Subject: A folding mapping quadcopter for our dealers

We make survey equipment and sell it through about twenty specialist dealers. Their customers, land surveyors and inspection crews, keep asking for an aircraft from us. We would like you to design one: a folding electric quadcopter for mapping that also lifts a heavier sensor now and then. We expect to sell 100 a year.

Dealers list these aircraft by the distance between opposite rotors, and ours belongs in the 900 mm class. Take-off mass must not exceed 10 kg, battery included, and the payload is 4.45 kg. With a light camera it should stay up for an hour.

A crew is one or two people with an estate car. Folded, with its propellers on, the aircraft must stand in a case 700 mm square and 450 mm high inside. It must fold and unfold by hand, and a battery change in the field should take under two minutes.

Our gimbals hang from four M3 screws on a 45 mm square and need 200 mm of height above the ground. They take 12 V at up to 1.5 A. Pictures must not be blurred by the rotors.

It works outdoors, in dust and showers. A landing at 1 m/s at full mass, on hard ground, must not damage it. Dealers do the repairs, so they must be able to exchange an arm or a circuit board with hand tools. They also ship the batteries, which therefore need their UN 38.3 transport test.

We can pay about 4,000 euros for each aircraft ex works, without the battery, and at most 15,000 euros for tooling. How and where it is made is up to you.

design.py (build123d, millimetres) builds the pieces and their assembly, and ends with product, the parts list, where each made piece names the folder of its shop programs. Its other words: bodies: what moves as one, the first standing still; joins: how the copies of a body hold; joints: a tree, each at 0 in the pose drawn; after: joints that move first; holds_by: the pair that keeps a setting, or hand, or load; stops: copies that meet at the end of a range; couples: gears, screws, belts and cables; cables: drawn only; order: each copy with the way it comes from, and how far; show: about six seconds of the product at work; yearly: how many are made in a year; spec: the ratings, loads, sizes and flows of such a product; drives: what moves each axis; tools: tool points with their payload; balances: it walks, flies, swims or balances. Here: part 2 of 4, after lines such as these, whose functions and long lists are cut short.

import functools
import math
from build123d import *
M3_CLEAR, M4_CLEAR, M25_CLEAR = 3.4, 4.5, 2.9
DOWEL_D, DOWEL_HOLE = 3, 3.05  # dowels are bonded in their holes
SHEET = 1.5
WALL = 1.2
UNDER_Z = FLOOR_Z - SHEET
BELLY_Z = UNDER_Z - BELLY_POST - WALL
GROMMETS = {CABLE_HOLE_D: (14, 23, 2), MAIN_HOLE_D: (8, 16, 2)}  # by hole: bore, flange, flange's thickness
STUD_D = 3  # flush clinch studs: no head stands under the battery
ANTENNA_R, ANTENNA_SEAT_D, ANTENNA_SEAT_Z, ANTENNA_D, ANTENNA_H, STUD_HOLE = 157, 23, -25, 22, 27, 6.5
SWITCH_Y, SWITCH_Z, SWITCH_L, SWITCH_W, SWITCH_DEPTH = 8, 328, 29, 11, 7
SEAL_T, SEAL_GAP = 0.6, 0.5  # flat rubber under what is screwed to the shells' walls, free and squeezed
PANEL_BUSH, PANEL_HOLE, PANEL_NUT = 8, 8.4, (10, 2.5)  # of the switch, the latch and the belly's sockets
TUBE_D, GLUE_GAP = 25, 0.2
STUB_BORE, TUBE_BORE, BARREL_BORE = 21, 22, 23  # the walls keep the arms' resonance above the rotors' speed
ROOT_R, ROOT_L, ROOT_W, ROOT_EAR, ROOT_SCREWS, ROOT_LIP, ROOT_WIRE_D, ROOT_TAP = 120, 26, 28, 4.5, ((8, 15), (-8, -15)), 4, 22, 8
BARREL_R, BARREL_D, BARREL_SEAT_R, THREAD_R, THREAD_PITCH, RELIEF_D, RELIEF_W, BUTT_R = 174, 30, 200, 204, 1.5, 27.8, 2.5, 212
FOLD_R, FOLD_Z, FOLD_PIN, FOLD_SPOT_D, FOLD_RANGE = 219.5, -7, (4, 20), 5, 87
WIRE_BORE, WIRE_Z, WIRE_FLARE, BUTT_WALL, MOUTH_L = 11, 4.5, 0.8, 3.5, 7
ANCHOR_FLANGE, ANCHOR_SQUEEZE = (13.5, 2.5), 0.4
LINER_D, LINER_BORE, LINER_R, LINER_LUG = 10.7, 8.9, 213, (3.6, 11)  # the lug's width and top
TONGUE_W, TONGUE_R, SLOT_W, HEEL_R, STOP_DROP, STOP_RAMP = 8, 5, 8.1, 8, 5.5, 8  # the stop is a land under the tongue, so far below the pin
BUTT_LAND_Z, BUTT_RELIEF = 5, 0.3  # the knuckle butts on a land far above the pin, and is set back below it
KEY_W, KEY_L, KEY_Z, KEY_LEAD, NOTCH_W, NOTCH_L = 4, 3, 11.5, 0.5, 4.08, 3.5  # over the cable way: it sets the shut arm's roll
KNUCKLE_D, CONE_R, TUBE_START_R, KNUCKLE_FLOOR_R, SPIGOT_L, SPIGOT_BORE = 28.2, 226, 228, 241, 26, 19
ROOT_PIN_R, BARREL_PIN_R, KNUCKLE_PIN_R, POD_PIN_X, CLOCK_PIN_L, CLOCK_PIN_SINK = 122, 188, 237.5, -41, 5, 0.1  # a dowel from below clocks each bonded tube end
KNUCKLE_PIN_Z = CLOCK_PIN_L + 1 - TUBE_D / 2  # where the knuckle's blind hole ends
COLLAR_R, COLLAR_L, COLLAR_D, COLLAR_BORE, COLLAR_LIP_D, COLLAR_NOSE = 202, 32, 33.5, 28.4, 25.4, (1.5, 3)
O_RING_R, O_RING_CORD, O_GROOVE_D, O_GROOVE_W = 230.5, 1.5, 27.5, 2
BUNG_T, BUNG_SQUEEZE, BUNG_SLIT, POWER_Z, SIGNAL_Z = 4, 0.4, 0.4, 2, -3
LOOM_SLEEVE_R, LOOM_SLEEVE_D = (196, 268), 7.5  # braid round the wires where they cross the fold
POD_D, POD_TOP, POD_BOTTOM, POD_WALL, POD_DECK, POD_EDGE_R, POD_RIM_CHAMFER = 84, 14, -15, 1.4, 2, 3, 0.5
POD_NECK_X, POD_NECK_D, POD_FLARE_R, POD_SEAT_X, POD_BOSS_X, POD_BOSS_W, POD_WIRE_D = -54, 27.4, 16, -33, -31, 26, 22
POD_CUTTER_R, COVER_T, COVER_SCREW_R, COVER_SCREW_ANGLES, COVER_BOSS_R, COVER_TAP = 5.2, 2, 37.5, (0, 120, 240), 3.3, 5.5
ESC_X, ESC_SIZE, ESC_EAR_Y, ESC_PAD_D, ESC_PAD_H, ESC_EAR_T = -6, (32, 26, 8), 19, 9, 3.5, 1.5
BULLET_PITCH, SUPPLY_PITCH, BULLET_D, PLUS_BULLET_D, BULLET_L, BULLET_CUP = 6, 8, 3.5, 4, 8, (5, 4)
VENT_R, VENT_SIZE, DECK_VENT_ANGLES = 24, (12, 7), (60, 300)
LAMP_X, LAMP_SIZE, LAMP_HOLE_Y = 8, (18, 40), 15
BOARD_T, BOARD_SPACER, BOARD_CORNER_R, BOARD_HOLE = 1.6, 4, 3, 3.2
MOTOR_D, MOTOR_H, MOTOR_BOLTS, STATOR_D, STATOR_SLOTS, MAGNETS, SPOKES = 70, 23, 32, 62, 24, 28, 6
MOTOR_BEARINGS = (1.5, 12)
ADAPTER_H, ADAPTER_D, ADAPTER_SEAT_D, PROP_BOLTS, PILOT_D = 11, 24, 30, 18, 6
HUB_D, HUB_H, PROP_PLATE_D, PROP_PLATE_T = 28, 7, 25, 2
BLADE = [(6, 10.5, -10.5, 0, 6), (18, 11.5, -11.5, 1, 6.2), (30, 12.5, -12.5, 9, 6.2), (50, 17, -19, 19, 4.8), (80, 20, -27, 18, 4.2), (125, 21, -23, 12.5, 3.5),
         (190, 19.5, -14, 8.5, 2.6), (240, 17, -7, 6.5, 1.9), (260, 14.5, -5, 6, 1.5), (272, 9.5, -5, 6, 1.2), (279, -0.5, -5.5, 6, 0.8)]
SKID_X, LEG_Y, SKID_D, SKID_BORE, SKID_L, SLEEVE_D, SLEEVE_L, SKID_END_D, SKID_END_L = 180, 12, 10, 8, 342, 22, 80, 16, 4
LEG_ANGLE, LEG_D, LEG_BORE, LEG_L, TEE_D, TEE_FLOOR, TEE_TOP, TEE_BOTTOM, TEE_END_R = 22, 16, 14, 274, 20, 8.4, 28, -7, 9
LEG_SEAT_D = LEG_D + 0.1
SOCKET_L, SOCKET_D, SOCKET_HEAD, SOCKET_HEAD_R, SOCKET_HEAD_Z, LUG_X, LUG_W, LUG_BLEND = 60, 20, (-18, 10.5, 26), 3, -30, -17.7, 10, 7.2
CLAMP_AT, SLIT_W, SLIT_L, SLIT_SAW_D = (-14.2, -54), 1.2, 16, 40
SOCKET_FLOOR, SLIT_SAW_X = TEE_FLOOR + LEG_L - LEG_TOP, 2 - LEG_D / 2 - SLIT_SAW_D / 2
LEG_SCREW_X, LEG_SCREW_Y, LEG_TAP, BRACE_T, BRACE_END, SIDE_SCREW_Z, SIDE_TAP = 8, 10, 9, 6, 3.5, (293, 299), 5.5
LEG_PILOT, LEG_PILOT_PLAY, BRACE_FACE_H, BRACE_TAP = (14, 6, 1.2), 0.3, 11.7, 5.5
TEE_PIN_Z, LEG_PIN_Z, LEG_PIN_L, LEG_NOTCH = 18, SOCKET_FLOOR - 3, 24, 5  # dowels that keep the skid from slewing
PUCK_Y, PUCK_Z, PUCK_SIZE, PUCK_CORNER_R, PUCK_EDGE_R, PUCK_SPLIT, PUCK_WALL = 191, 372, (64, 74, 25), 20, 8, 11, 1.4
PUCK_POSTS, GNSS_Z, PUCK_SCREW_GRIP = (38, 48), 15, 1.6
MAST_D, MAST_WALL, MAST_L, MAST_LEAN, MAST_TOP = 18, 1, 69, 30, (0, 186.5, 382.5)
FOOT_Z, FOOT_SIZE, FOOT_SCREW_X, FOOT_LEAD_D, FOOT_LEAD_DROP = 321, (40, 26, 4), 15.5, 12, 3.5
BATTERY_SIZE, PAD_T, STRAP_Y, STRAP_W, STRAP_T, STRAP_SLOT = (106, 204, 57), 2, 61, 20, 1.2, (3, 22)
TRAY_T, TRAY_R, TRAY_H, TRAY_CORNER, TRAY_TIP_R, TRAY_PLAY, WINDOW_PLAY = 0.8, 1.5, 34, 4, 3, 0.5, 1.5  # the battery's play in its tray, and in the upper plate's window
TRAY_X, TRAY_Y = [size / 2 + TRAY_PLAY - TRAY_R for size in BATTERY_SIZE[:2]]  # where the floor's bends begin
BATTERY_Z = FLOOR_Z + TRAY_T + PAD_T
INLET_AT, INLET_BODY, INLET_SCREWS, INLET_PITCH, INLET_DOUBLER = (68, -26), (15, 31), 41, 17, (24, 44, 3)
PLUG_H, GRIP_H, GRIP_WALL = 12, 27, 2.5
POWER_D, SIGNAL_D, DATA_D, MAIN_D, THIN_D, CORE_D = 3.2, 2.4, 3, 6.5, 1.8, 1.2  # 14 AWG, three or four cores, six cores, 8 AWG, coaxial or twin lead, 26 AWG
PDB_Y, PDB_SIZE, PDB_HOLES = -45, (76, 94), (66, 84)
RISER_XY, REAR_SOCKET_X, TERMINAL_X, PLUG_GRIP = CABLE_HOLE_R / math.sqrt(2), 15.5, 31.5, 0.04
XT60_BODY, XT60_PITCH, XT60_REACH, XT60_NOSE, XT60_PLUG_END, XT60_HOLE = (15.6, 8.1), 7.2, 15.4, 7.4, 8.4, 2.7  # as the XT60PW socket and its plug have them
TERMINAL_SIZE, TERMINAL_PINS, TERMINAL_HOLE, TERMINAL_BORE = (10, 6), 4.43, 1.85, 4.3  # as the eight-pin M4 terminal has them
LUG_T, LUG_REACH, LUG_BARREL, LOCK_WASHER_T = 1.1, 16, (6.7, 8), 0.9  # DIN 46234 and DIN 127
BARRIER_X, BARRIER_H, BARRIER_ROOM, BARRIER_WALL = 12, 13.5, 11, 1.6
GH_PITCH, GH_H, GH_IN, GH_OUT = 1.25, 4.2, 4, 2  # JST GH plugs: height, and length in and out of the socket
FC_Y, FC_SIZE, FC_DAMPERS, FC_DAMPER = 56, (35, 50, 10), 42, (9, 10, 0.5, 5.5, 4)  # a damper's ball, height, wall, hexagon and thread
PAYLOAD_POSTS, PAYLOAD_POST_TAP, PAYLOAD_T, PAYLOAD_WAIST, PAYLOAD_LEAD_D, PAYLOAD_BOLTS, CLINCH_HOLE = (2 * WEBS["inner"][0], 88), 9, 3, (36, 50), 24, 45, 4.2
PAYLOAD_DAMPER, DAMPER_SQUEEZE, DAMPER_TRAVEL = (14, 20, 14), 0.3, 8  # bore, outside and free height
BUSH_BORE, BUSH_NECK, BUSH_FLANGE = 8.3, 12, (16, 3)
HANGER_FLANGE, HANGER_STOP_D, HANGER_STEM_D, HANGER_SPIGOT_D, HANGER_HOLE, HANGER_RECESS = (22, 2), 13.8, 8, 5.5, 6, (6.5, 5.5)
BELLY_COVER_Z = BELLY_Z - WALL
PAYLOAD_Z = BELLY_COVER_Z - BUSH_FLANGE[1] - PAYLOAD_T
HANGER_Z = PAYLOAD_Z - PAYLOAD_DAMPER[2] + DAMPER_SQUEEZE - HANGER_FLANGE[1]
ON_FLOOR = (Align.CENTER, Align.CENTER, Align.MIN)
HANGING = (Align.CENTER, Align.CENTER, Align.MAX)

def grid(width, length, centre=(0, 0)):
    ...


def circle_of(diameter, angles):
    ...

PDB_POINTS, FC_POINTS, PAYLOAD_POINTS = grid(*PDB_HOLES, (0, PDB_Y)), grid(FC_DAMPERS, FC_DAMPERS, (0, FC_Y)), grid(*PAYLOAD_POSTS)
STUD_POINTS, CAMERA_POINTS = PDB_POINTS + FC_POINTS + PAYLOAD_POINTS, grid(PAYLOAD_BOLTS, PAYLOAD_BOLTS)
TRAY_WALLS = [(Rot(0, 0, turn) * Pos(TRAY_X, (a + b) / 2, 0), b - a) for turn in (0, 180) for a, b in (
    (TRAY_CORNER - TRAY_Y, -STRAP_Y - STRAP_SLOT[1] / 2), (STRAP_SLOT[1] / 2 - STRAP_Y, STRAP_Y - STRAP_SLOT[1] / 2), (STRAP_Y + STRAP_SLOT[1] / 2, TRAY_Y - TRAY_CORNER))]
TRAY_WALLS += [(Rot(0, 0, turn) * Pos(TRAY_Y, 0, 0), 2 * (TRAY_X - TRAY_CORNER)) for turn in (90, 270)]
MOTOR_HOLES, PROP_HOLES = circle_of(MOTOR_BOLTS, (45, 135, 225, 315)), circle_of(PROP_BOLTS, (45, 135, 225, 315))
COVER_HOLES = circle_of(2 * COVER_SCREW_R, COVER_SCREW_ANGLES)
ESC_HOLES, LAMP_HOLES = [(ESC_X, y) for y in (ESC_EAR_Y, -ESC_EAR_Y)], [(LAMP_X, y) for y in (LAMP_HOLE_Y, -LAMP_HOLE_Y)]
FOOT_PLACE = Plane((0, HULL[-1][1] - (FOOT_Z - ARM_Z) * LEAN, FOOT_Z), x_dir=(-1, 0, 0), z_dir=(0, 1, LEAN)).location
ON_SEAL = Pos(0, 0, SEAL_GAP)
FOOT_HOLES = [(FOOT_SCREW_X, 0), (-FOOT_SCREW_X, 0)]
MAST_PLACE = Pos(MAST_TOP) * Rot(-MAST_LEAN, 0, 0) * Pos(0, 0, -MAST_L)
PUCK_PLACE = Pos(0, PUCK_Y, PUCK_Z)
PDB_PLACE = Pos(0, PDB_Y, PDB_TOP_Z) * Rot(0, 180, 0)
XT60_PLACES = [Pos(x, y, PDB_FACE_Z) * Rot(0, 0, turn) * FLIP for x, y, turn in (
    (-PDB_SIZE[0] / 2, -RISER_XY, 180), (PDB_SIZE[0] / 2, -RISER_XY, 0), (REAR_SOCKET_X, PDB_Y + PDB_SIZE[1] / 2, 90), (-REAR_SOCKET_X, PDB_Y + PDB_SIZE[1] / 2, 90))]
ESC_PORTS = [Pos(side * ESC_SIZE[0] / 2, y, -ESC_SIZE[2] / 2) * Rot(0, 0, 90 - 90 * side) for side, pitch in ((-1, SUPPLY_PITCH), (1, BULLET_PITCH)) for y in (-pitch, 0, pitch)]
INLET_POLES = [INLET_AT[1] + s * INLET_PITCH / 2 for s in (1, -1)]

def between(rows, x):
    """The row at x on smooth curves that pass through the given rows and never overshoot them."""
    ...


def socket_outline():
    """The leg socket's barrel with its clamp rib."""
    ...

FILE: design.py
def tray_wall(length):
    """Rises from the edge of a floor that ends at x = 0."""
    outside = TRAY_R + TRAY_T
    with BuildPart() as wall:
        with BuildSketch(Plane.XZ):
            with Locations((0, outside)):
                Circle(outside)
                Circle(TRAY_R, mode=Mode.SUBTRACT)
            Rectangle(outside, outside, align=Align.MIN, mode=Mode.INTERSECT)
            with Locations((TRAY_R, outside)):
                Rectangle(TRAY_T, TRAY_H - outside, align=Align.MIN)
        extrude(amount=length / 2, both=True)
        fillet(wall.edges().filter_by(Axis.X).group_by(Axis.Z)[-1], TRAY_TIP_R)
    return wall.part


def make_battery_tray():
    """A hard, unbroken floor for the soft pack, and walls that keep it off the webs and the upper plate's edge."""
    walls = [place * tray_wall(length) for place, length in TRAY_WALLS]
    with BuildPart() as tray:
        Box(2 * TRAY_X, 2 * TRAY_Y, TRAY_T, align=ON_FLOOR)
        add(walls)
    return tray.part


def make_battery_pad():
    """Covers the tray's floor: the straps and a landing of 10 g press it with 19 kPa."""
    with BuildPart() as pad:
        with BuildSketch():
            RectangleRounded(2 * TRAY_X - 1, 2 * TRAY_Y - 1, 3)
        extrude(amount=PAD_T)
    return pad.part


def make_controller_plate():
    with BuildPart() as plate:
        with BuildSketch():
            RectangleRounded(FC_DAMPERS + 10, FC_DAMPERS + 10, 5)
            RectangleRounded(22, 30, 5, mode=Mode.SUBTRACT)
            with Locations(*grid(FC_DAMPERS, FC_DAMPERS)):
                Circle(M3_CLEAR / 2, mode=Mode.SUBTRACT)
        extrude(amount=SHEET)
    return plate.part


def hanger_profile():
    """Height and radius: outside from the flange to the spigot, then the bore back."""
    flange, stop, stem, spigot, recess = [d / 2 for d in (HANGER_FLANGE[0], HANGER_STOP_D, HANGER_STEM_D, HANGER_SPIGOT_D, HANGER_RECESS[0])]
    seat, land, shoulder, top = HANGER_FLANGE[1], PAYLOAD_Z - DAMPER_TRAVEL - HANGER_Z, BELLY_COVER_Z - HANGER_Z, BELLY_Z + WALL - HANGER_Z
    return [(0, recess), (0, flange), (seat, flange), (seat, stop), (land - 0.3, stop), (land, stop - 0.3), (land, stem), (shoulder - 0.3, stem), (shoulder, stem - 0.3), (shoulder, spigot),
            (top - 0.2, spigot), (top, spigot - 0.2), (top, M3_CLEAR / 2), (HANGER_RECESS[1], M3_CLEAR / 2), (HANGER_RECESS[1], recess)]


def make_payload_hanger():
    """Bolted through, it butts on its post, metal on metal. The damper stands on its flange, and the step inside the damper is the plate's stop."""
    with BuildPart() as hanger:
        with BuildSketch(Plane.XZ):
            Polygon(*[(r, z) for z, r in hanger_profile()], align=None)
        revolve(axis=Axis.Z)
    return hanger.part


def make_damper_bush():
    """Its neck keeps the payload plate off the hanger, and its flange takes the rebound."""
    with BuildPart() as bush:
        Cylinder(BUSH_FLANGE[0] / 2, BUSH_FLANGE[1], align=ON_FLOOR)
        Cylinder(BUSH_NECK / 2 - 0.05, PAYLOAD_T, align=HANGING)
        Cylinder(BUSH_BORE / 2, 20, mode=Mode.SUBTRACT)
    return bush.part


def make_payload_plate():
    """Takes a camera gimbal by four M3 from below, into clinch nuts on a 45 mm square"""
    eye, corner = HANGER_FLANGE[0] / 2, Vector(*PAYLOAD_POINTS[0])
    flank_side, end_side = Vector(PAYLOAD_WAIST[0], 0), Vector(0, PAYLOAD_WAIST[1])
    tangents = [corner + ((waist - corner).normalized() * eye).rotate(Axis.Z, turn * math.degrees(math.acos(eye / (waist - corner).length))) for waist, turn in ((flank_side, 1), (end_side, -1))]
    with BuildPart() as plate:
        with BuildSketch() as outline:
            Polygon((0, 0), flank_side, *tangents, end_side, align=None)
            with Locations(corner):
                Circle(eye)
            mirror(about=Plane.YZ)
            mirror(about=Plane.XZ)
            fillet(outline.vertices().filter_by(lambda v: abs(v.X * v.Y) < 0.01), 8)
            Circle(PAYLOAD_LEAD_D / 2, mode=Mode.SUBTRACT)
            with Locations(*PAYLOAD_POINTS):
                Circle(BUSH_NECK / 2, mode=Mode.SUBTRACT)
            with Locations(*CAMERA_POINTS):
                Circle(CLINCH_HOLE / 2, mode=Mode.SUBTRACT)
        extrude(amount=PAYLOAD_T)
    return plate.part


# ---------------------------------------------------------------- arm folds, built along x at their place on the arm

def barrel_profile():
    """Distance along the arm and radius: outside from the rear to the butting face, then the bore back."""
    r, seat, relief = BARREL_D / 2, (TUBE_D + GLUE_GAP) / 2, RELIEF_D / 2
    return [(BARREL_R, seat + 0.5), (BARREL_R, r - 0.4), (BARREL_R + 0.4, r), (THREAD_R - RELIEF_W, r), (THREAD_R - RELIEF_W, relief), (THREAD_R, relief), (THREAD_R, r),
            (BUTT_R - 0.9, r), (BUTT_R, r - 0.9), (BUTT_R, 0), (BUTT_R - BUTT_WALL, 0), (BUTT_R - BUTT_WALL, BARREL_BORE / 2), (BARREL_SEAT_R, BARREL_BORE / 2),
            (BARREL_SEAT_R, seat), (BARREL_R + 0.5, seat)]


def cable_way():
    """The bore through a fold, flared on both butting faces. It lies above the tongue, round whose nose the loom bends."""
    r = WIRE_BORE / 2
    with BuildPart() as bore:
        with BuildSketch(Plane.XY.offset(WIRE_Z)):
            Polygon((BARREL_SEAT_R, 0), (KNUCKLE_FLOOR_R, 0), (KNUCKLE_FLOOR_R, r), (BUTT_R + WIRE_FLARE, r), (BUTT_R, r + WIRE_FLARE), (BUTT_R - WIRE_FLARE, r), (BARREL_SEAT_R, r), align=None)
        revolve(axis=Axis((0, 0, WIRE_Z), (1, 0, 0)))
    return bore.part


def stop_ramp():
    """From the pin: where the tongue's underside leaves its round nose, and where it meets the stop's land."""
    x, z = circle_of(2 * TONGUE_R, [STOP_RAMP - 90])[0]
    return (x, z), (x - (STOP_DROP + z) / math.tan(math.radians(STOP_RAMP)), -STOP_DROP)


def make_fold_barrel():
    """The inner half of a fold: M30 x 1.5 for the collar, a tongue for the pin with the stop under it, and a key."""
    bore, face = cable_way(), BUTT_R - FOLD_R
    with BuildPart() as key:
        with Locations((BUTT_R, 0, KEY_Z)):
            Box(KEY_L, KEY_W, KNUCKLE_D, align=(Align.MIN, Align.CENTER, Align.MIN))
        chamfer(key.edges().filter_by(Axis.Z).group_by(Axis.X)[-1], KEY_LEAD)
        with Locations((BUTT_R, 0, 0)):
            Cylinder(KNUCKLE_D / 2, 20, rotation=(0, 90, 0), mode=Mode.INTERSECT)
    with BuildPart() as barrel:
        with BuildSketch():
            Polygon(*barrel_profile(), align=None)
        revolve(axis=Axis.X)
        add(key.part)
        with BuildSketch(Plane.XZ.shift_origin((FOLD_R, 0, FOLD_Z))):
            with BuildLine():
                Polyline(*stop_ramp(), (face, -STOP_DROP), (face, TONGUE_R), (0, TONGUE_R))
                ThreePointArc((0, TONGUE_R), (TONGUE_R, 0), stop_ramp()[0])
            make_face()
            Circle(FOLD_PIN[0] / 2, mode=Mode.SUBTRACT)  # H12: the coiled pin turns in it with friction
        extrude(amount=TONGUE_W / 2, both=True)
        add(bore, mode=Mode.SUBTRACT)
        with Locations((BARREL_PIN_R, 0, 0)):
            Cylinder(DOWEL_HOLE / 2, BARREL_D, align=HANGING, mode=Mode.SUBTRACT)
    return barrel.part


def knuckle_profile():
    r, tube, spigot, end = KNUCKLE_D / 2, TUBE_D / 2, (TUBE_BORE - GLUE_GAP) / 2, TUBE_START_R + SPIGOT_L
    return [(BUTT_R, 0), (BUTT_R, r - 0.4), (BUTT_R + 0.4, r), (CONE_R, r), (CONE_R + r - tube, tube), (TUBE_START_R, tube), (TUBE_START_R, spigot),
            (end - 0.4, spigot), (end, spigot - 0.4), (end, SPIGOT_BORE / 2), (KNUCKLE_FLOOR_R, SPIGOT_BORE / 2), (KNUCKLE_FLOOR_R, 0)]


def knuckle_mouth():
    """Seen along the arm: the cable way is drawn down to the axis, where the folded loom enters."""
    with BuildSketch() as mouth:
        with Locations((0, WIRE_Z / 2)):
            SlotCenterToCenter(WIRE_Z, WIRE_BORE, rotation=90)
    return mouth.sketch


def make_fold_knuckle():
    """The outer half of a fold: a slot for the tongue, a notch for the key, a cone for the collar and a spigot inside the arm tube."""
    bore, mouth, low, relief = cable_way(), knuckle_mouth(), -KNUCKLE_D / 2, BUTT_R + BUTT_RELIEF
    with BuildPart() as knuckle:
        with BuildSketch():
            Polygon(*knuckle_profile(), align=None)
        revolve(axis=Axis.X)
        add(bore, mode=Mode.SUBTRACT)
        with BuildSketch(Plane.YZ.offset(BUTT_R)):
            add(mouth)
        extrude(amount=MOUTH_L, mode=Mode.SUBTRACT)
        with BuildSketch(Plane.YZ.offset(BUTT_R)):
            add(mouth)
            offset(amount=WIRE_FLARE)
        extrude(amount=WIRE_FLARE, taper=45, mode=Mode.SUBTRACT)
        with Locations(Pos(FOLD_R, 0, FOLD_Z) * Rot(0, 90 - FOLD_RANGE, 0) * Pos(STOP_DROP, 0, 0)):  # folded, the slot's floor lies flat on the tongue's land
            Box(20, SLOT_W, 18, align=(Align.MAX, Align.CENTER, Align.CENTER), mode=Mode.SUBTRACT)
        with Locations((BUTT_R, 0, WIRE_Z)):
            Box(2 * NOTCH_L, NOTCH_W, KNUCKLE_D, align=ON_FLOOR, mode=Mode.SUBTRACT)
        with Locations((KNUCKLE_PIN_R, 0, KNUCKLE_PIN_Z)):
            Cylinder(DOWEL_HOLE / 2, KNUCKLE_D, align=HANGING, mode=Mode.SUBTRACT)
        with BuildSketch(Plane.XZ):  # the heel is set back and rounded, to pass the barrel's face
            with Locations((relief, BUTT_LAND_Z)):
                Rectangle(HEEL_R, KNUCKLE_D, align=(Align.MAX, Align.MAX))
            with Locations((relief, low)):
                Rectangle(2 * HEEL_R, 2 * HEEL_R)
            with Locations((relief + HEEL_R, low + HEEL_R)):
                Circle(HEEL_R, mode=Mode.SUBTRACT)
        extrude(amount=KNUCKLE_D / 2, both=True, mode=Mode.SUBTRACT)
        with Locations(Pos(FOLD_R, FOLD_PIN[1] / 2, FOLD_Z) * Rot(-90, 0, 0)):
            Cylinder(FOLD_SPOT_D / 2, 10, align=ON_FLOOR, mode=Mode.SUBTRACT)  # spot face
            Cylinder(FOLD_PIN[0] / 2, 50, mode=Mode.SUBTRACT)  # H12 for the coiled pin
    return knuckle.part


def collar_profile():
    r, bore, lip, thread, end = COLLAR_D / 2, COLLAR_BORE / 2, COLLAR_LIP_D / 2, BARREL_D / 2, COLLAR_R + COLLAR_L
    cone, groove = CONE_R + KNUCKLE_D / 2, O_RING_R - O_GROOVE_W / 2
    return [(COLLAR_R, thread), (COLLAR_R, r - 0.5), (COLLAR_R + 0.5, r), (end - COLLAR_NOSE[1], r), (end, r - COLLAR_NOSE[0]), (end, lip),
            (groove + O_GROOVE_W, lip), (groove + O_GROOVE_W, O_GROOVE_D / 2), (groove, O_GROOVE_D / 2), (groove, lip), (cone - lip, lip), (cone - bore, bore),
            (BUTT_R + 3.5, bore), (BUTT_R + 3.5, thread + 0.2), (BUTT_R + 0.5, thread + 0.2), (BUTT_R + 0.5, thread)]


def make_lock_collar():
    """Screws onto the barrel, M30 x 1.5, and draws the knuckle against it by the cone."""
    # the outside is knurled for the hand, and drawn plain
    with BuildPart() as collar:
        with BuildSketch():
            Polygon(*collar_profile(), align=None)
        revolve(axis=Axis.X)
    return collar.part


def make_loom_bung():
    """Laid round an arm's threaded loom and pushed from the hull's side into the root socket, where its slits close: it grips the wires, and keeps rain out."""
    across = XT60_PITCH / math.sqrt(2)
    with BuildPart() as bung:
        with BuildSketch():
            Circle((ROOT_WIRE_D + BUNG_SQUEEZE) / 2)
            for y, z, d in ((across, POWER_Z, POWER_D), (-across, POWER_Z, POWER_D), (0, SIGNAL_Z, SIGNAL_D)):
                with Locations(Pos(-z, y) * Rot(0, 0, math.degrees(math.atan2(y, -z)))):
                    Circle(d / 2, mode=Mode.SUBTRACT)
                    Rectangle(ROOT_WIRE_D, BUNG_SLIT, align=(Align.MIN, Align.CENTER), mode=Mode.SUBTRACT)
        extrude(amount=BUNG_T)
    return bung.part


def make_loom_anchor():
    """Bonded on the loom's sleeve and drawn with it into the barrel's wall, on which its flange bears: the loom cannot slide on this side of the fold."""
    with BuildPart() as anchor:
        Cylinder(ANCHOR_FLANGE[0] / 2, ANCHOR_FLANGE[1], align=HANGING)
        Cylinder((WIRE_BORE + ANCHOR_SQUEEZE) / 2, BUTT_WALL, align=ON_FLOOR)
        chamfer(anchor.edges().group_by(Axis.Z)[-1], 0.5)
        Cylinder(LOOM_SLEEVE_D / 2, 20, mode=Mode.SUBTRACT)
    return anchor.part


def make_loom_liner():
    """Bonded in the knuckle's cable way, its lug on the notch's floor: the loom slides in it. Over the slot it is open below, where the folded loom bends away."""
    outside, bore, flare = LINER_D / 2, LINER_BORE / 2, 0.4
    with BuildPart() as liner:
        with Locations((LINER_R, 0, WIRE_Z + bore + flare)):
            Box(BUTT_R + NOTCH_L - LINER_R, LINER_LUG[0], LINER_LUG[1] - WIRE_Z - bore - flare, align=(Align.MIN, Align.CENTER, Align.MIN))
        with BuildSketch(Plane.XY.offset(WIRE_Z)):
            Polygon((LINER_R, outside), (LINER_R, bore + flare), (LINER_R + 2, bore), (KNUCKLE_FLOOR_R - 2, bore), (KNUCKLE_FLOOR_R, bore + flare), (KNUCKLE_FLOOR_R, outside), align=None)
        revolve(axis=Axis((0, 0, WIRE_Z), (1, 0, 0)))
        with BuildSketch(Plane.XZ):
            Polygon((LINER_R, WIRE_Z), (CONE_R - 3, WIRE_Z), (CONE_R + 3, WIRE_Z - 6), (LINER_R, WIRE_Z - 6), align=None)
        extrude(amount=LINER_D, both=True, mode=Mode.SUBTRACT)
    return liner.part


def clocked_tube(bore, start, end, pins):
    """A length of an arm's tube along z, drilled on its +x side for the dowels at pins."""
    blank = ring(bore, TUBE_D, end - start)
    with BuildPart() as tube:
        add(blank)
        with Locations(*[(TUBE_D / 2, 0, r - start) for r in pins]):
            Cylinder(DOWEL_HOLE / 2, 4, rotation=(0, 90, 0), mode=Mode.SUBTRACT)
    return tube.part


# ---------------------------------------------------------------- pods

def pod_room(grow=0):
    """The pod's hollow in plan, without the screw bosses."""
    face, half = POD_BOSS_X - grow, POD_BOSS_W / 2 - grow
    with BuildSketch() as room:
        Circle(POD_D / 2 - POD_WALL + grow)
        Polygon((face, -half), (face, half), (face - 20, half + 12), (face - 20, -half - 12), align=None, mode=Mode.SUBTRACT)
        fillet(room.vertices().filter_by_position(Axis.X, -POD_D, POD_BOSS_X - 2), POD_CUTTER_R + grow)
    return room.sketch


def pod_body():
    """The pod's outside: a drum, and a trumpet that flares from the arm tube into it."""
    r, neck = POD_D / 2, POD_NECK_D / 2
    flare = Vector(-math.sqrt((r + POD_FLARE_R) ** 2 - (neck + POD_FLARE_R) ** 2), neck + POD_FLARE_R)
    meet = flare * ((r - 0.3) / (r + POD_FLARE_R))
    with BuildPart() as trumpet:
        with BuildSketch():
            with BuildLine():
                Polyline((meet.X, meet.Y), (meet.X, 0), (POD_NECK_X, 0), (POD_NECK_X, neck), (flare.X, neck))
                TangentArc((flare.X, neck), (meet.X, meet.Y), tangent=(1, 0))
            make_face()
        revolve(axis=Axis.X)
        with Locations((0, 0, POD_TOP)):
            Box(3 * r, 3 * r, POD_TOP - POD_BOTTOM, align=HANGING, mode=Mode.INTERSECT)
    with BuildPart() as body:
        with Locations((0, 0, POD_BOTTOM)):
            Cylinder(r, POD_TOP - POD_BOTTOM, align=ON_FLOOR)
        fillet(body.edges().group_by(Axis.Z)[-1], POD_EDGE_R)
        chamfer(body.edges().group_by(Axis.Z)[0], POD_RIM_CHAMFER)
        add(trumpet.part)
    return body.part


def make_motor_pod():
    r, seat, ceiling = POD_D / 2, (TUBE_D + GLUE_GAP) / 2, POD_TOP - POD_DECK
    body, room = pod_body(), pod_room()
    with BuildPart() as pod:
        add(body)
        with BuildSketch(Plane.XY.offset(POD_BOTTOM)):
            add(room)
        extrude(amount=COVER_T, mode=Mode.SUBTRACT)
        with BuildSketch(Plane.XY.offset(POD_BOTTOM + COVER_T)) as hollow:
            add(room)
            with Locations(*COVER_HOLES):
                Circle(COVER_BOSS_R, mode=Mode.SUBTRACT)
            fillet([v for v in hollow.vertices() if v.X > POD_BOSS_X + 1 and abs(math.hypot(v.X, v.Y) - r + POD_WALL) < 0.01], POD_CUTTER_R)
        extrude(amount=ceiling - POD_BOTTOM - COVER_T, mode=Mode.SUBTRACT)
        with Locations(*[(x, y, ceiling) for x, y in ESC_HOLES]):
            Cylinder(ESC_PAD_D / 2, ESC_PAD_H, align=HANGING)  # the speed controller's heat leaves through these
            Cylinder(1.5, 20, mode=Mode.SUBTRACT)  # M3
        with Locations(*[(x, y, POD_BOTTOM + COVER_T) for x, y in COVER_HOLES]):
            Cylinder(1.5, COVER_TAP, align=ON_FLOOR, mode=Mode.SUBTRACT)  # M3
            Cylinder(1.25, COVER_TAP + 2, align=ON_FLOOR, mode=Mode.SUBTRACT)
        with BuildSketch(Plane.XY.offset(ceiling)):
            with Locations(*MOTOR_HOLES):
                Circle(M3_CLEAR / 2)
            Circle(9)  # under the motor's shaft
            with Locations(*[Rot(0, 0, angle) * Pos(VENT_R, 0) for angle in DECK_VENT_ANGLES]):
                SlotCenterToCenter(*VENT_SIZE, rotation=90)  # the bell draws air from the cover's vents past the speed controller
        extrude(amount=POD_DECK, mode=Mode.SUBTRACT)
        with Locations((POD_PIN_X, 0, 0)):
            Cylinder(DOWEL_HOLE / 2, -POD_BOTTOM, align=HANGING, mode=Mode.SUBTRACT)
        with BuildSketch():
            Polygon((POD_NECK_X, 0), (POD_NECK_X, seat + 0.3), (POD_NECK_X + 0.3, seat), (POD_SEAT_X, seat), (POD_SEAT_X, POD_WIRE_D / 2), (POD_BOSS_X, POD_WIRE_D / 2), (POD_BOSS_X, 0), align=None)
        revolve(axis=Axis.X, mode=Mode.SUBTRACT)
    return pod.part


def make_pod_cover():
    outline = pod_room(-0.25)
    with BuildPart() as cover:
        with BuildSketch():
            add(outline)
            with Locations(*COVER_HOLES, *LAMP_HOLES):
                Circle(M3_CLEAR / 2, mode=Mode.SUBTRACT)
            with GridLocations(0, 8, 1, 5), Locations((-15, 0)):
                SlotOverall(22, 4, mode=Mode.SUBTRACT)  # vents and drains
        extrude(amount=COVER_T)
    return cover.part


def make_lamp_board():
    with BuildPart() as board:
        with BuildSketch():
            RectangleRounded(*LAMP_SIZE, BOARD_CORNER_R)
            with GridLocations(0, 2 * LAMP_HOLE_Y, 1, 2):
                Circle(BOARD_HOLE / 2, mode=Mode.SUBTRACT)
        extrude(amount=BOARD_T)
    return board.part


def bullet(d, grip=PLUG_GRIP):
    """A bullet plug that points to -x, with its sleeved solder cup."""
    with BuildPart() as plug:
        with BuildSketch(Plane.YZ):
            Circle((d + grip) / 2)
        extrude(amount=-BULLET_L)
        chamfer(plug.edges().group_by(Axis.X)[0], 0.5)
        with BuildSketch(Plane.YZ):
            Circle(BULLET_CUP[0] / 2)
        extrude(amount=BULLET_CUP[1])
    return plug.part


def signal_plug(poles, grip=PLUG_GRIP):
    """A JST GH plug that points to -x. Its latch and keying ribs are drawn as two chamfers"""
    with BuildPart() as plug:
        with BuildSketch(Plane.YZ.offset(-GH_IN)) as key:
            Rectangle(GH_PITCH * (poles + 1) + grip, GH_H + grip)
            chamfer(key.vertices().group_by(Axis.Y)[-1], 1)
        extrude(amount=GH_IN + GH_OUT)
    return plug.part


def make_speed_controller():
    sockets = [bullet(PLUS_BULLET_D, 0), signal_plug(4, 0), *[bullet(BULLET_D, 0)] * 4]  # the thicker plus can't go into another socket
    with BuildPart() as controller:
        with BuildSketch():
            RectangleRounded(*ESC_SIZE[:2], 2)
        extrude(amount=-ESC_SIZE[2])
        with BuildSketch():
            SlotCenterToCenter(2 * ESC_EAR_Y, 9, rotation=90)
            with GridLocations(0, 2 * ESC_EAR_Y, 1, 2):
                Circle(1.6, mode=Mode.SUBTRACT)
        extrude(amount=-ESC_EAR_T)
        add([port * socket for port, socket in zip(ESC_PORTS, sockets)], mode=Mode.SUBTRACT)
    return controller.part


# ---------------------------------------------------------------- rotors

def make_motor_base():
    with BuildPart() as base:
        with BuildSketch(Plane.XZ):
            Polygon((6.5, 0), (30.5, 0), (30.5, 1.2), (19.5, 1.2), (19.5, 5), (9.5, 5), (9.5, 8), (19.5, 8), (19.5, 12.5), (9.5, 12.5), (9.5, 17), (7.5, 17),
                    (7.5, MOTOR_BEARINGS[1]), (6.5, MOTOR_BEARINGS[1]), (6.5, MOTOR_BEARINGS[0] + 5), (7.5, MOTOR_BEARINGS[0] + 5), (7.5, 0), align=None)
        revolve(axis=Axis.Z)
        with Locations(*MOTOR_HOLES):
            Cylinder(1.5, 5, align=ON_FLOOR, mode=Mode.SUBTRACT)  # M3
        with BuildSketch(), PolarLocations(VENT_R, 6):
            SlotCenterToCenter(*VENT_SIZE, rotation=90)  # under the windings, for their leads and for air
        extrude(amount=2, mode=Mode.SUBTRACT)
    return base.part


def make_motor_stator():
    r = STATOR_D / 2
    with BuildPart() as stator:
        with BuildSketch(Plane.XY.offset(4.5)):
            Circle(22.5)
            Circle(19.5, mode=Mode.SUBTRACT)
        extrude(amount=8)
        with BuildSketch(Plane.XY.offset(4.5)):
            Circle(r)
            Circle(r - 1, mode=Mode.SUBTRACT)
            with PolarLocations(r, STATOR_SLOTS, 180 / STATOR_SLOTS):
                Rectangle(4, 1.6, mode=Mode.SUBTRACT)
            with PolarLocations(26.3, STATOR_SLOTS):
                Rectangle(8.4, 1.8)
        extrude(amount=8)
    return stator.part

def make_motor_windings():
    with BuildPart() as coil:
        with BuildSketch(Plane.YZ.offset(22.6)):
            with Locations((0, 8.5)):
                SlotOverall(13, 5.2, rotation=90)
                Rectangle(1.8, 8, mode=Mode.SUBTRACT)
        extrude(amount=7.2)
    with BuildPart() as windings:
        with BuildSketch(Plane.XY.offset(2.4)):
            Circle(24.5)
            Circle(23, mode=Mode.SUBTRACT)  # the links between the coils
        extrude(amount=1.2)
        with PolarLocations(0, STATOR_SLOTS):
            add(coil.part)
    return windings.part


def make_motor_bell():
    r, gap = MOTOR_D / 2, STATOR_D / 2 + 0.3
    with BuildPart() as bell:
        with BuildSketch(Plane.XZ):
            Polygon((r - 2, 1.5), (r, 1.5), (r, 14.5), (r - 1.5, 16.5), (16, 21), (12.5, MOTOR_H), (2.95, MOTOR_H), (2.95, MOTOR_H + 3), (0, MOTOR_H + 3), (0, 0.5), (4.4, 0.5), (4.4, MOTOR_BEARINGS[0]),
                    (3, MOTOR_BEARINGS[0]), (3, 17), (4.4, 17), (4.4, 17.5), (15, 17.5), (16, 19), (r - 2, 15), align=None)
        revolve(axis=Axis.Z)
        with BuildSketch(Plane.XY.offset(14)) as windows:
            Circle(r - 3)
            Circle(15, mode=Mode.SUBTRACT)
            with PolarLocations(r / 2, SPOKES):
                Rectangle(r, 3, mode=Mode.SUBTRACT)
            fillet(windows.vertices(), 2)
        extrude(amount=10, mode=Mode.SUBTRACT)
        with BuildSketch(Plane.XY.offset(4.5)):
            with PolarLocations(gap + 0.9, MAGNETS):
                Rectangle(1.8, 5.6)
        extrude(amount=8)
        with Locations(*[(x, y, MOTOR_H) for x, y in PROP_HOLES]):
            Cylinder(1.5, 6, align=HANGING, mode=Mode.SUBTRACT)  # M3
    return bell.part


def ring(bore, outside, length):
    with BuildPart() as part:
        with BuildSketch():
            Circle(outside / 2)
            Circle(bore / 2, mode=Mode.SUBTRACT)
        extrude(amount=length)
    return part.part


def make_motor_bearing():
    return ring(6.04, 15, 5)


def adapter_profile():
    """Height and radius, from the motor's seat to the top of the pilot."""
    r, seat, pilot, top = ADAPTER_D / 2, ADAPTER_SEAT_D / 2, (PILOT_D - 0.05) / 2, ADAPTER_H + HUB_H - 0.5
    return [(0, PILOT_D / 2), (0, r - 0.3), (0.3, r), (ADAPTER_H - 5, r), (ADAPTER_H - 2, seat), (ADAPTER_H - 0.3, seat), (ADAPTER_H, seat - 0.3), (ADAPTER_H, pilot),
            (top - 0.4, pilot), (top, pilot - 0.4), (top, 1.5), (ADAPTER_H - 1, 1.5), (ADAPTER_H - 1, 1.25), (3.5, 1.25), (3.5, PILOT_D / 2)]


def make_propeller_adapter():
    with BuildPart() as adapter:
        with BuildSketch(Plane.XZ):
            Polygon(*[(r, z) for z, r in adapter_profile()], align=None)
        revolve(axis=Axis.Z)
        with Locations(*PROP_HOLES):
            Cylinder(M3_CLEAR / 2, ADAPTER_H, align=ON_FLOOR, mode=Mode.SUBTRACT)
    return adapter.part


def make_hub_plate():
    with BuildPart() as plate:
        with BuildSketch():
            Circle(PROP_PLATE_D / 2)
            with Locations((0, 0), *PROP_HOLES):
                Circle(M3_CLEAR / 2, mode=Mode.SUBTRACT)
        extrude(amount=PROP_PLATE_T)
    return plate.part


def blade_section(r, lead, trail, angle, thick, hand):
    slope, foil, points = math.tan(math.radians(angle)), min(max((r - 18) / 32, 0), 1), []
    for t in (k * math.pi / 6 for k in range(12)):
        y = (lead + trail) / 2 + (lead - trail) / 2 * math.cos(t)
        z = thick / 2 * math.sin(t) * (1 + foil * math.cos(t) / 2) + 0.03 * foil * (lead - trail) * math.sin(t) ** 2
        points.append(Vector(r, hand * y, HUB_H / 2 + z + y * slope))
    return Wire([Edge.make_spline(points, periodic=True, parameters=list(range(13)))])


def make_propeller(hand):
    """hand: 1 turns anticlockwise seen from above, -1 clockwise."""
    root, tip = BLADE[0][0], BLADE[-1][0]
    blade = Solid.make_loft([blade_section(*between(BLADE, root + (tip - root) * math.sin(1.3 * k / 25) / math.sin(1.3)), hand) for k in range(26)])
    with BuildPart() as propeller:
        Cylinder(HUB_D / 2, HUB_H, align=ON_FLOOR)
        with PolarLocations(0, 2):
            add(blade)
        Cylinder(PILOT_D / 2, HUB_H, align=ON_FLOOR, mode=Mode.SUBTRACT)
        with Locations(*PROP_HOLES):
            Cylinder(1.6, HUB_H, align=ON_FLOOR, mode=Mode.SUBTRACT)
    return propeller.part


# ---------------------------------------------------------------- landing gear

def make_leg_socket():
    """Along the leg, from the point where its axis meets the lower plate. A slit and a screw clamp the leg, and a dowel in the leg's notch keeps it from turning."""
    outline, floor, seat = socket_outline(), SOCKET_FLOOR, LEG_SEAT_D / 2
    inner, outer, width = SOCKET_HEAD
    with BuildPart() as socket:
        with BuildSketch(Plane.XY.offset(SOCKET_HEAD_Z)):
            with Locations(((inner + outer) / 2, 0)):
                RectangleRounded(outer - inner, width, SOCKET_HEAD_R)
        extrude(amount=10 - SOCKET_HEAD_Z)
        split(bisect_by=Plane(Rot(0, LEG_ANGLE, 0)), keep=Keep.BOTTOM)
        with BuildSketch(Plane(Rot(0, LEG_ANGLE, 0))):
            SlotOverall(*LEG_PILOT[:2])  # enters the lower plate
        extrude(amount=LEG_PILOT[2])
        with BuildSketch(Plane.XY.offset(SOCKET_HEAD_Z)):
            add(outline)
        extrude(amount=-SOCKET_L - SOCKET_HEAD_Z)
        with BuildSketch(Plane.XZ):
            Polygon((0, -SOCKET_L), (seat + 0.5, -SOCKET_L), (seat, 0.5 - SOCKET_L), (seat, floor), (0, floor), align=None)
        revolve(axis=Axis.Z, mode=Mode.SUBTRACT)
        with Locations(Rot(0, LEG_ANGLE, 0)), GridLocations(2 * LEG_SCREW_X, 2 * LEG_SCREW_Y, 2, 2):
            Cylinder(1.5, LEG_TAP, align=HANGING, mode=Mode.SUBTRACT)  # M3
            Cylinder(1.25, LEG_TAP + 2, align=HANGING, mode=Mode.SUBTRACT)
        with BuildSketch(Plane.XZ):
            with Locations((SLIT_SAW_X, -SOCKET_L)):
                SlotCenterToCenter(2 * SLIT_L, SLIT_SAW_D, rotation=90)
        extrude(amount=SLIT_W / 2, both=True, mode=Mode.SUBTRACT)
        with Locations(Pos(CLAMP_AT[0], 0, CLAMP_AT[1]) * Rot(-90, 0, 0)):
            Cylinder(M3_CLEAR / 2, LUG_W, align=ON_FLOOR, mode=Mode.SUBTRACT)
            Cylinder(1.5, LUG_W, align=HANGING, mode=Mode.SUBTRACT)  # M3
        with Locations((0, 0, LEG_PIN_Z)):
            Cylinder(DOWEL_HOLE / 2, width, rotation=(90, 0, 0), mode=Mode.SUBTRACT)
    return socket.part


def make_leg_tube():
    blank = ring(LEG_BORE, LEG_D, LEG_L)
    with BuildPart() as tube:
        add(blank)
        with BuildSketch(Plane.XZ):
            with Locations((0, TEE_PIN_Z - TEE_FLOOR)):
                Circle(DOWEL_HOLE / 2)
            with Locations((0, LEG_L)):
                SlotOverall(2 * LEG_NOTCH, DOWEL_D + 0.1, rotation=90)
        extrude(amount=LEG_D, both=True, mode=Mode.SUBTRACT)
    return tube.part


def make_skid_tee():
    """Its round end stands 3.5 above the ground, and meets it before a hard landing can break the skid."""
    with BuildPart() as tee:
        with Locations((0, 0, TEE_BOTTOM)):
            Cylinder(TEE_D / 2, TEE_TOP - TEE_BOTTOM, align=ON_FLOOR)
        fillet(tee.edges().group_by(Axis.Z)[0], TEE_END_R)
        with Locations((0, 0, TEE_FLOOR)):
            Cylinder((LEG_D + GLUE_GAP) / 2, TEE_TOP - TEE_FLOOR, align=ON_FLOOR, mode=Mode.SUBTRACT)
        chamfer(tee.edges().group_by(Axis.Z)[-1], 0.5)
        Cylinder((SKID_D + GLUE_GAP) / 2, TEE_D, rotation=(90, 0, 0), mode=Mode.SUBTRACT)
        with Locations((0, 0, TEE_PIN_Z)):
            Cylinder(DOWEL_HOLE / 2, TEE_D, rotation=(90, 0, 0), mode=Mode.SUBTRACT)
    return tee.part


def make_skid_sleeve():
    return ring(SKID_D, SLEEVE_D, SLEEVE_L)


def make_sleeve_collar():
    with BuildPart() as collar:
        Cylinder(SKID_END_D / 2, SKID_END_L, align=ON_FLOOR)
        chamfer(collar.edges().group_by(Axis.Z)[0], 1)
        Cylinder((SKID_D + GLUE_GAP) / 2, SKID_END_L, align=ON_FLOOR, mode=Mode.SUBTRACT)
    return collar.part


SKID_PLUG_L = 8


def make_skid_cap():
    with BuildPart() as cap:
        Cylinder(SKID_END_D / 2, SKID_END_L, align=ON_FLOOR)
        chamfer(cap.edges().group_by(Axis.Z)[-1], 1)
        Cylinder((SKID_BORE - GLUE_GAP) / 2, SKID_PLUG_L, align=HANGING)
        chamfer(cap.edges().group_by(Axis.Z)[0], 0.5)
    return cap.part


# ---------------------------------------------------------------- GNSS

def puck_body(wall):
    with BuildPart() as body:
        with BuildSketch(Plane.XY.offset(wall)):
            RectangleRounded(PUCK_SIZE[0] - 2 * wall, PUCK_SIZE[1] - 2 * wall, PUCK_CORNER_R - wall)
        extrude(amount=PUCK_SIZE[2] - 2 * wall)
        fillet(body.edges().filter_by(Axis.Z, reverse=True), PUCK_EDGE_R - wall)
    return body.part


def mast_bar(d):
    """A round bar with the mast's mitred ends. They seat on slanted floors, and so set the compass's heading"""
    with BuildPart() as bar:
        with Locations((0, 0, MAST_L / 2)):
            Cylinder(d / 2, MAST_L + d)
        split(bisect_by=Plane(Rot(-MAST_LEAN, 0, 0)), keep=Keep.TOP)
        split(bisect_by=Plane(Pos(0, 0, MAST_L) * Rot(MAST_LEAN, 0, 0)), keep=Keep.BOTTOM)
    return bar.part


def make_puck_base():
    outer, inner, boss, seat, mast = puck_body(0), puck_body(PUCK_WALL), mast_bar(MAST_D + 4), mast_bar(MAST_D + 0.3), PUCK_PLACE.inverse() * MAST_PLACE
    with BuildPart() as base:
        add(outer)
        add(inner, mode=Mode.SUBTRACT)
        split(bisect_by=Plane.XY.offset(PUCK_SPLIT), keep=Keep.BOTTOM)
        for z, high, inset in ((PUCK_SPLIT - 2, 2, PUCK_WALL - 0.2), (PUCK_SPLIT, 2, PUCK_WALL + 0.25)):  # the lip that locates the cap
            with BuildSketch(Plane.XY.offset(z)):
                for d, mode in ((inset, Mode.ADD), (PUCK_WALL + 1.3, Mode.SUBTRACT)):
                    RectangleRounded(PUCK_SIZE[0] - 2 * d, PUCK_SIZE[1] - 2 * d, PUCK_CORNER_R - d, mode=mode)
            extrude(amount=high)
        add(mast * Pos(0, 0, 2) * boss)
        split(bisect_by=Plane.XY, keep=Keep.TOP)
        with Locations(*[(x, y, 1) for x, y in grid(*PUCK_POSTS)]):
            Cylinder(3.6, GNSS_Z - 1, align=ON_FLOOR)
        with Locations(*grid(*PUCK_POSTS)):
            Cylinder(2.4, GNSS_Z - PUCK_SCREW_GRIP, align=ON_FLOOR, mode=Mode.SUBTRACT)
            Cylinder(1.25, GNSS_Z, align=ON_FLOOR, mode=Mode.SUBTRACT)
        add(mast * seat, mode=Mode.SUBTRACT)
        with Locations(mast * Pos(0, 0, MAST_L)):
            Cylinder(MAST_D / 2 - 2.5, 14, mode=Mode.SUBTRACT)
    return base.part


def make_puck_cap():
    outer, inner, low, high = puck_body(0), puck_body(PUCK_WALL), GNSS_Z + BOARD_T, PUCK_SIZE[2] - PUCK_WALL
    with BuildPart() as cap:
        add(outer)
        add(inner, mode=Mode.SUBTRACT)
        split(bisect_by=Plane.XY.offset(PUCK_SPLIT), keep=Keep.TOP)
        with Locations(*[(x, y, low) for x, y in grid(*PUCK_POSTS)]):
            Cylinder(2.8, high - low + 0.5, align=ON_FLOOR)
            Cylinder(0.85, high - low, align=ON_FLOOR, mode=Mode.SUBTRACT)  # pilot for a 2.2 tapping screw
    return cap.part


def make_gnss_module():
    with BuildPart() as module:
        with BuildSketch():
            RectangleRounded(PUCK_POSTS[0] + 8, PUCK_POSTS[1] + 8, 4)
            with Locations(*grid(*PUCK_POSTS)):
                Circle(1.25, mode=Mode.SUBTRACT)
        extrude(amount=BOARD_T)
        with Locations((0, 0, BOARD_T)):
            Box(30, 30, 4.5, align=ON_FLOOR)  # patch antenna
    return module.part


def make_mast():
    bar = mast_bar(MAST_D)
    with BuildPart() as mast:
        add(bar)
        Cylinder(MAST_D / 2 - MAST_WALL, 3 * MAST_L, mode=Mode.SUBTRACT)
    return mast.part


def make_mast_foot():
    """Screwed to the tail braces through the shell's wall and a rubber seal, which lies under its z = 0."""
    mast, seat = (FOOT_PLACE * ON_SEAL).inverse() * MAST_PLACE, mast_bar(MAST_D + 0.3)
    with BuildPart() as foot:
        with Locations(mast * Pos(0, 0, 14)):
            Cylinder(MAST_D / 2 + 2.3, 30, align=HANGING)
        with Locations((0, 20 - FOOT_SIZE[1] / 2, 0)):
            Box(60, 40, 40, align=ON_FLOOR, mode=Mode.INTERSECT)
        with BuildSketch():
            RectangleRounded(*FOOT_SIZE[:2], 5)
            with Locations(*FOOT_HOLES):
                Circle(M3_CLEAR / 2, mode=Mode.SUBTRACT)
        extrude(amount=FOOT_SIZE[2])
        add(mast * seat, mode=Mode.SUBTRACT)
        with Locations(mast):
            Cylinder(MAST_D / 2 - 2, 16, mode=Mode.SUBTRACT)
        with Locations((0, -FOOT_LEAD_DROP)):
            Cylinder(FOOT_LEAD_D / 2, 8, align=ON_FLOOR, mode=Mode.SUBTRACT)
    return foot.part


def make_mast_seal():
    with BuildPart() as seal:
        with BuildSketch():
            RectangleRounded(*FOOT_SIZE[:2], 5)
            with Locations(*FOOT_HOLES):
                Circle(M3_CLEAR / 2, mode=Mode.SUBTRACT)
            with Locations((0, -FOOT_LEAD_DROP)):
                Circle(FOOT_LEAD_D / 2, mode=Mode.SUBTRACT)
        extrude(amount=SEAL_T)
    return seal.part


# ---------------------------------------------------------------- electrics

TERMINAL_PIN_POINTS = [(i * TERMINAL_PINS, j * TERMINAL_PINS) for i in (-1, 0, 1) for j in (-1, 0, 1) if i or j]


def make_distribution_board():
    on_board = PDB_PLACE.inverse()
    sockets = [(on_board * place * Pos(-XT60_REACH, side * XT60_PITCH / 2)).position for place in XT60_PLACES for side in (1, -1)]
    terminals = [(on_board * Pos(TERMINAL_X, y)).position for y in INLET_POLES]
    with BuildPart() as board:
        with BuildSketch():
            RectangleRounded(*PDB_SIZE, BOARD_CORNER_R)
            with Locations(*grid(*PDB_HOLES)):
                Circle(BOARD_HOLE / 2, mode=Mode.SUBTRACT)
            with Locations(*[(p.X, p.Y) for p in sockets]):
                Circle(XT60_HOLE / 2, mode=Mode.SUBTRACT)
            with Locations(*[(p.X, p.Y) for p in terminals]):
                Circle(TERMINAL_BORE / 2, mode=Mode.SUBTRACT)
                with Locations(*TERMINAL_PIN_POINTS):
                    Circle(TERMINAL_HOLE / 2, mode=Mode.SUBTRACT)
        extrude(amount=BOARD_T)
    return board.part


def case(size, radius, ports):
    """A unit's case with round corners, hanging under z = 0, with a socket at each place and number of poles in ports."""
    sockets = [place * signal_plug(poles, 0) for place, poles in ports]
    with BuildPart() as unit:
        with BuildSketch():
            RectangleRounded(size[0], size[1], radius)
        extrude(amount=-size[2])
        chamfer(unit.edges().group_by(Axis.Z)[0], 0.4)
        add(sockets, mode=Mode.SUBTRACT)
    return unit.part


def make_battery():
    with BuildPart() as battery:
        Box(*BATTERY_SIZE, align=ON_FLOOR)
        fillet(battery.edges(), 4)
        with Locations((-8, INLET_AT[1], BATTERY_SIZE[2])):
            Box(24, INLET_PITCH + 13, 9, align=ON_FLOOR)  # management board and lead exit
        with Locations((-10, INLET_AT[1], BATTERY_SIZE[2] + 9)):
            Cylinder(5, 1, align=ON_FLOOR)  # the key that switches its output
        with BuildSketch(Plane.XZ.offset(-12).shift_origin((0, 12, BATTERY_SIZE[2]))):
            Trapezoid(84, 10, 35, align=(Align.CENTER, Align.MIN))
            Trapezoid(79, 8.5, 35, align=(Align.CENTER, Align.MIN), mode=Mode.SUBTRACT)  # webbing handle
        extrude(amount=8, both=True)
    return battery.part


def make_battery_strap():
    high = BATTERY_Z + BATTERY_SIZE[2] - UNDER_Z
    with BuildPart() as strap:
        with BuildSketch(Plane.XZ) as loop:
            with Locations((0, high / 2)):
                Rectangle(BATTERY_SIZE[0], high)
            fillet(loop.vertices().group_by(Axis.Y)[-1], 4)
            inside = loop.face()
            offset(amount=STRAP_T)
            add(inside, mode=Mode.SUBTRACT)
        extrude(amount=STRAP_W / 2, both=True)
    return strap.part


def make_battery_socket():
    with BuildPart() as socket:
        with BuildSketch():
            RectangleRounded(INLET_BODY[0] + 2, INLET_BODY[1] + 2, 2.5)
            SlotCenterToCenter(INLET_SCREWS, 7.5, rotation=90)
            with GridLocations(0, INLET_SCREWS, 1, 2):
                Circle(1.6, mode=Mode.SUBTRACT)
        extrude(amount=2.5)
        with BuildSketch(Plane.XY.offset(-12)):
            RectangleRounded(*INLET_BODY, 1.5)
        extrude(amount=18)
        with BuildSketch(Plane.XY.offset(6)) as mouth:
            Rectangle(INLET_BODY[0] - 2, INLET_BODY[1] - 2)
            chamfer(mouth.vertices().group_by(Axis.Y)[0], 2.5)  # the key
        extrude(amount=-10, mode=Mode.SUBTRACT)
    return socket.part


def make_battery_plug():
    with BuildPart() as plug:
        with BuildSketch():
            RectangleRounded(*INLET_BODY, 1.5)
        extrude(amount=PLUG_H)
        with BuildSketch() as nose:
            Rectangle(INLET_BODY[0] - 2 + PLUG_GRIP, INLET_BODY[1] - 2 + PLUG_GRIP)
            chamfer(nose.vertices().group_by(Axis.Y)[0], 2.5)
        extrude(amount=-9.5)
    return plug.part


def make_plug_grip():
    """Bonded round the battery plug, it stands above the deck for finger and thumb."""
    wide, long = [size + 0.4 for size in INLET_BODY]
    with BuildPart() as grip:
        with BuildSketch():
            RectangleRounded(wide + 2 * GRIP_WALL, long + 2 * GRIP_WALL, 1.5 + GRIP_WALL)
            RectangleRounded(wide, long, 1.5, mode=Mode.SUBTRACT)
        extrude(amount=GRIP_H)
        with Locations((-wide / 2, 0, PLUG_H)):
            Box(wide, long, GRIP_H, align=ON_FLOOR, mode=Mode.SUBTRACT)  # for the leads
    return grip.part


def xt60_key(grip=0):
    with BuildSketch(Plane.YZ) as key:
        with Locations((0, XT60_BODY[1] / 2)):
            Rectangle(XT60_BODY[0] - 2 + grip, XT60_BODY[1] - 2 + grip)
        chamfer(key.vertices().group_by(Axis.X)[0], 1.8)
    return key.sketch


def make_arm_socket():
    key = xt60_key(PLUG_GRIP)
    with BuildPart() as socket:
        extrude(key, -XT60_NOSE)
        with Locations((-XT60_NOSE, 0, 0)):
            Box(XT60_REACH - XT60_NOSE - 2, *XT60_BODY, align=(Align.MAX, Align.CENTER, Align.MIN))
        with Locations((-XT60_REACH, 0, 5.2)), GridLocations(0, XT60_PITCH, 1, 2):
            Cylinder(1.2, 8, align=HANGING)
            Box(2, 2, 2, align=(Align.MIN, Align.CENTER, Align.MAX))
    return socket.part


def make_arm_plug():
    key = xt60_key()
    with BuildPart() as plug:
        with Locations((-XT60_NOSE, 0, 0)):
            Box(XT60_NOSE + XT60_PLUG_END, *XT60_BODY, align=(Align.MIN, Align.CENTER, Align.MIN))
        extrude(key, -XT60_NOSE, mode=Mode.SUBTRACT)
    return plug.part


def make_power_terminal():
    wide, high = TERMINAL_SIZE
    with BuildPart() as terminal:
        Box(wide, wide, high, align=ON_FLOOR)
        Cylinder(2, high, align=ON_FLOOR, mode=Mode.SUBTRACT)  # M4
        with Locations(*TERMINAL_PIN_POINTS):
            Box(1.1, 1.1, 2.5, align=HANGING)
    return terminal.part


def make_ring_lug():
    """DIN 46234, with the lead leaving along +x."""
    d, length = LUG_BARREL
    with BuildPart() as lug:
        with BuildSketch():
            Circle(5)
            Rectangle(LUG_REACH - 1, d - 2, align=(Align.MIN, Align.CENTER))
            Circle(TERMINAL_BORE / 2, mode=Mode.SUBTRACT)
        extrude(amount=LUG_T)
        with BuildSketch(Plane.YZ.offset(LUG_REACH)), Locations((0, d / 2 + 0.05)):
            Circle(d / 2)
        extrude(amount=-length)
    return lug.part


def make_terminal_barrier():
    """Bonded on the board round the two battery terminals: each lug lies in a channel of its own, deeper than its screw's head."""
    back = BARRIER_ROOM / 2
    with BuildPart() as barrier:
        with BuildSketch() as walls:
            with Locations((BARRIER_X, 0)):
                Rectangle(BARRIER_X + back + BARRIER_WALL, INLET_PITCH + BARRIER_ROOM + 2 * BARRIER_WALL, align=(Align.MAX, Align.CENTER))
                fillet(walls.vertices().group_by(Axis.X)[0], BARRIER_WALL)
                with GridLocations(0, INLET_PITCH, 1, 2):
                    Rectangle(BARRIER_X + back, BARRIER_ROOM, align=(Align.MAX, Align.CENTER), mode=Mode.SUBTRACT)
        extrude(amount=BARRIER_H)
    return barrier.part


def make_arming_switch():
    with BuildPart() as switch:
        with BuildSketch():
            RectangleRounded(SWITCH_L, SWITCH_W, 2.5)
        extrude(amount=1)
        with BuildSketch(Plane.XY.offset(1)):
            RectangleRounded(SWITCH_L - 9, SWITCH_W - 5, 2)  # sealed rubber key
        extrude(amount=0.8)
        Cylinder(PANEL_BUSH / 2, SWITCH_DEPTH, align=HANGING)  # M8 x 0.75
    return switch.part


def make_switch_seal():
    with BuildPart() as seal:
        with BuildSketch():
            RectangleRounded(SWITCH_L, SWITCH_W, 2.5)
            Circle(PANEL_BUSH / 2, mode=Mode.SUBTRACT)
        extrude(amount=SEAL_T)
    return seal.part


def bulkhead(diameter, length, dome, stud):
    """A round unit hanging under z = 0, with a stud of 0.75 pitch for a nut above."""
    with BuildPart() as unit:
        Cylinder(diameter / 2, length, align=HANGING)
        fillet(unit.edges().group_by(Axis.Z)[0], dome)
        Cylinder(stud / 2, 7, align=ON_FLOOR)
    return unit.part


def make_antenna():
    return bulkhead(ANTENNA_D, ANTENNA_H, 9, 6)


def make_belly_socket():
    body = bulkhead(11, 7, 0.5, PANEL_BUSH)
    with BuildPart() as socket:
        add(body)
        with BuildSketch(Plane.XY.offset(-7)):
            Circle(3.5)
            with Locations((0, 3.5)):
                Rectangle(1.2, 2, mode=Mode.SUBTRACT)  # the key
        extrude(amount=5, mode=Mode.SUBTRACT)
    return socket.part


# ---------------------------------------------------------------- standard parts

def hex_key(across, z, depth):
    with BuildPart() as key:
        with BuildSketch(Plane.XY.offset(z)):
            RegularPolygon(across / 2, 6, major_radius=False)
        extrude(amount=-depth)
    return key.part


@functools.cache
def button_screw(d, length):
    """ISO 7380"""
    head, high, across = {2.5: (4.7, 1.4, 1.5), 3: (5.7, 1.65, 2), 4: (7.6, 2.2, 2.5)}[d]
    key = hex_key(across, high, 0.6 * high)
    with BuildPart() as screw:
        with BuildSketch(Plane.XZ):
            with BuildLine():
                Polyline((0.22 * head, high), (0, high), (0, -length), (0.38 * d, -length), (d / 2, 0.12 * d - length), (d / 2, 0), (head / 2, 0), (head / 2, 0.15 * high))
                RadiusArc((head / 2, 0.15 * high), (0.22 * head, high), -0.6 * head)
            make_face()
        revolve(axis=Axis.Z)
        add(key, mode=Mode.SUBTRACT)
    return screw.part


@functools.cache
def cap_screw(length):
    """ISO 4762 M3"""
    key = hex_key(2.5, 3, 1.65)
    with BuildPart() as screw:
        Cylinder(2.75, 3, align=ON_FLOOR)
        Cylinder(1.5, length, align=HANGING)
        chamfer(screw.edges().group_by(Axis.Z)[0] + screw.edges().group_by(Axis.Z)[-1], 0.3)
        add(key, mode=Mode.SUBTRACT)
    return screw.part


def make_tapping_screw():
    with BuildPart() as screw:
        with BuildSketch(Plane.XZ):
            Polygon((0, -9.5), (0.2, -9.5), (1.1, -7.7), (1.1, 0), (2.1, 0), (2.1, 1.1), (1.4, 1.8), (0, 1.8), align=None)
        revolve(axis=Axis.Z)
        with Locations((0, 0, 1.8)):
            Box(2.2, 0.5, 1.8, mode=Mode.SUBTRACT)
            Box(0.5, 2.2, 1.8, mode=Mode.SUBTRACT)
    return screw.part


def hex_nut(d, across, high, collar=0):
    with BuildPart() as nut:
        with BuildSketch():
            RegularPolygon(across / 2, 6, major_radius=False)
        extrude(amount=high)
        if collar:
            Cylinder(across / 2 - 0.3, high + collar, align=ON_FLOOR)
        Cylinder(d / 2, high + collar, align=ON_FLOOR, mode=Mode.SUBTRACT)
    return nut.part


def coiled_pin(d, length):
    """ISO 8750, drawn as a tube."""
    with BuildPart() as pin:
        Cylinder(d / 2 + 0.02, length)  # free, it is 0.15 to 0.4 larger than its hole
        chamfer(pin.edges().filter_by(GeomType.CIRCLE), d / 10)
        Cylinder(0.3 * d, length, mode=Mode.SUBTRACT)
    return pin.part


@functools.cache
def dowel(length):
    """ISO 2338"""
    with BuildPart() as pin:
        Cylinder(DOWEL_D / 2, length, align=ON_FLOOR)
        chamfer(pin.edges().filter_by(GeomType.CIRCLE), 0.3)
    return pin.part


def make_lock_washer():
    """DIN 127 B M4, pressed flat."""
    with BuildPart() as washer:
        Cylinder(3.8, LOCK_WASHER_T, align=ON_FLOOR)
        Cylinder(2.3, 3, mode=Mode.SUBTRACT)
        with Locations(Pos(3.8, 0, LOCK_WASHER_T / 2) * Rot(30, 0, 0)):
            Box(3.8, 0.3, 4, mode=Mode.SUBTRACT)
    return washer.part


def make_clinch_nut():
    with BuildPart() as nut:
        Cylinder(3.15, 1.5, align=ON_FLOOR)
        Cylinder(CLINCH_HOLE / 2, 0.9, align=HANGING)
        Cylinder(1.5, 4, mode=Mode.SUBTRACT)  # M3
    return nut.part


def clinch_stud(length):
    """Flush with z = 0, the far face of its sheet."""
    with BuildPart() as stud:
        Cylinder(STUD_D / 2, length, align=ON_FLOOR)
        chamfer(stud.edges().group_by(Axis.Z)[-1], 0.36)
    return stud.part


def grommet(hole):
    """Sits in a hole of a frame plate that hangs under z = 0."""
    bore, flange, thick = GROMMETS[hole]
    with BuildPart() as part:
        with Locations((0, 0, thick / 2), (0, 0, -SHEET - thick / 2)):
            Cylinder(flange / 2, thick)
        fillet(part.edges(), 0.4 * thick)
        Cylinder(hole / 2, SHEET, align=HANGING)
        Cylinder(bore / 2, 20, mode=Mode.SUBTRACT)
        rims = part.edges().filter_by(GeomType.CIRCLE).filter_by(lambda e: abs(e.radius - bore / 2) < 0.01).sort_by(Axis.Z)
        fillet([rims[0], rims[-1]], 0.2 * thick)
    return part.part


def make_o_ring():
    with BuildPart() as o_ring:
        Torus((TUBE_D + O_RING_CORD) / 2, O_RING_CORD / 2)
    return o_ring.part


STUD_L, POST_TAP = 6, 7
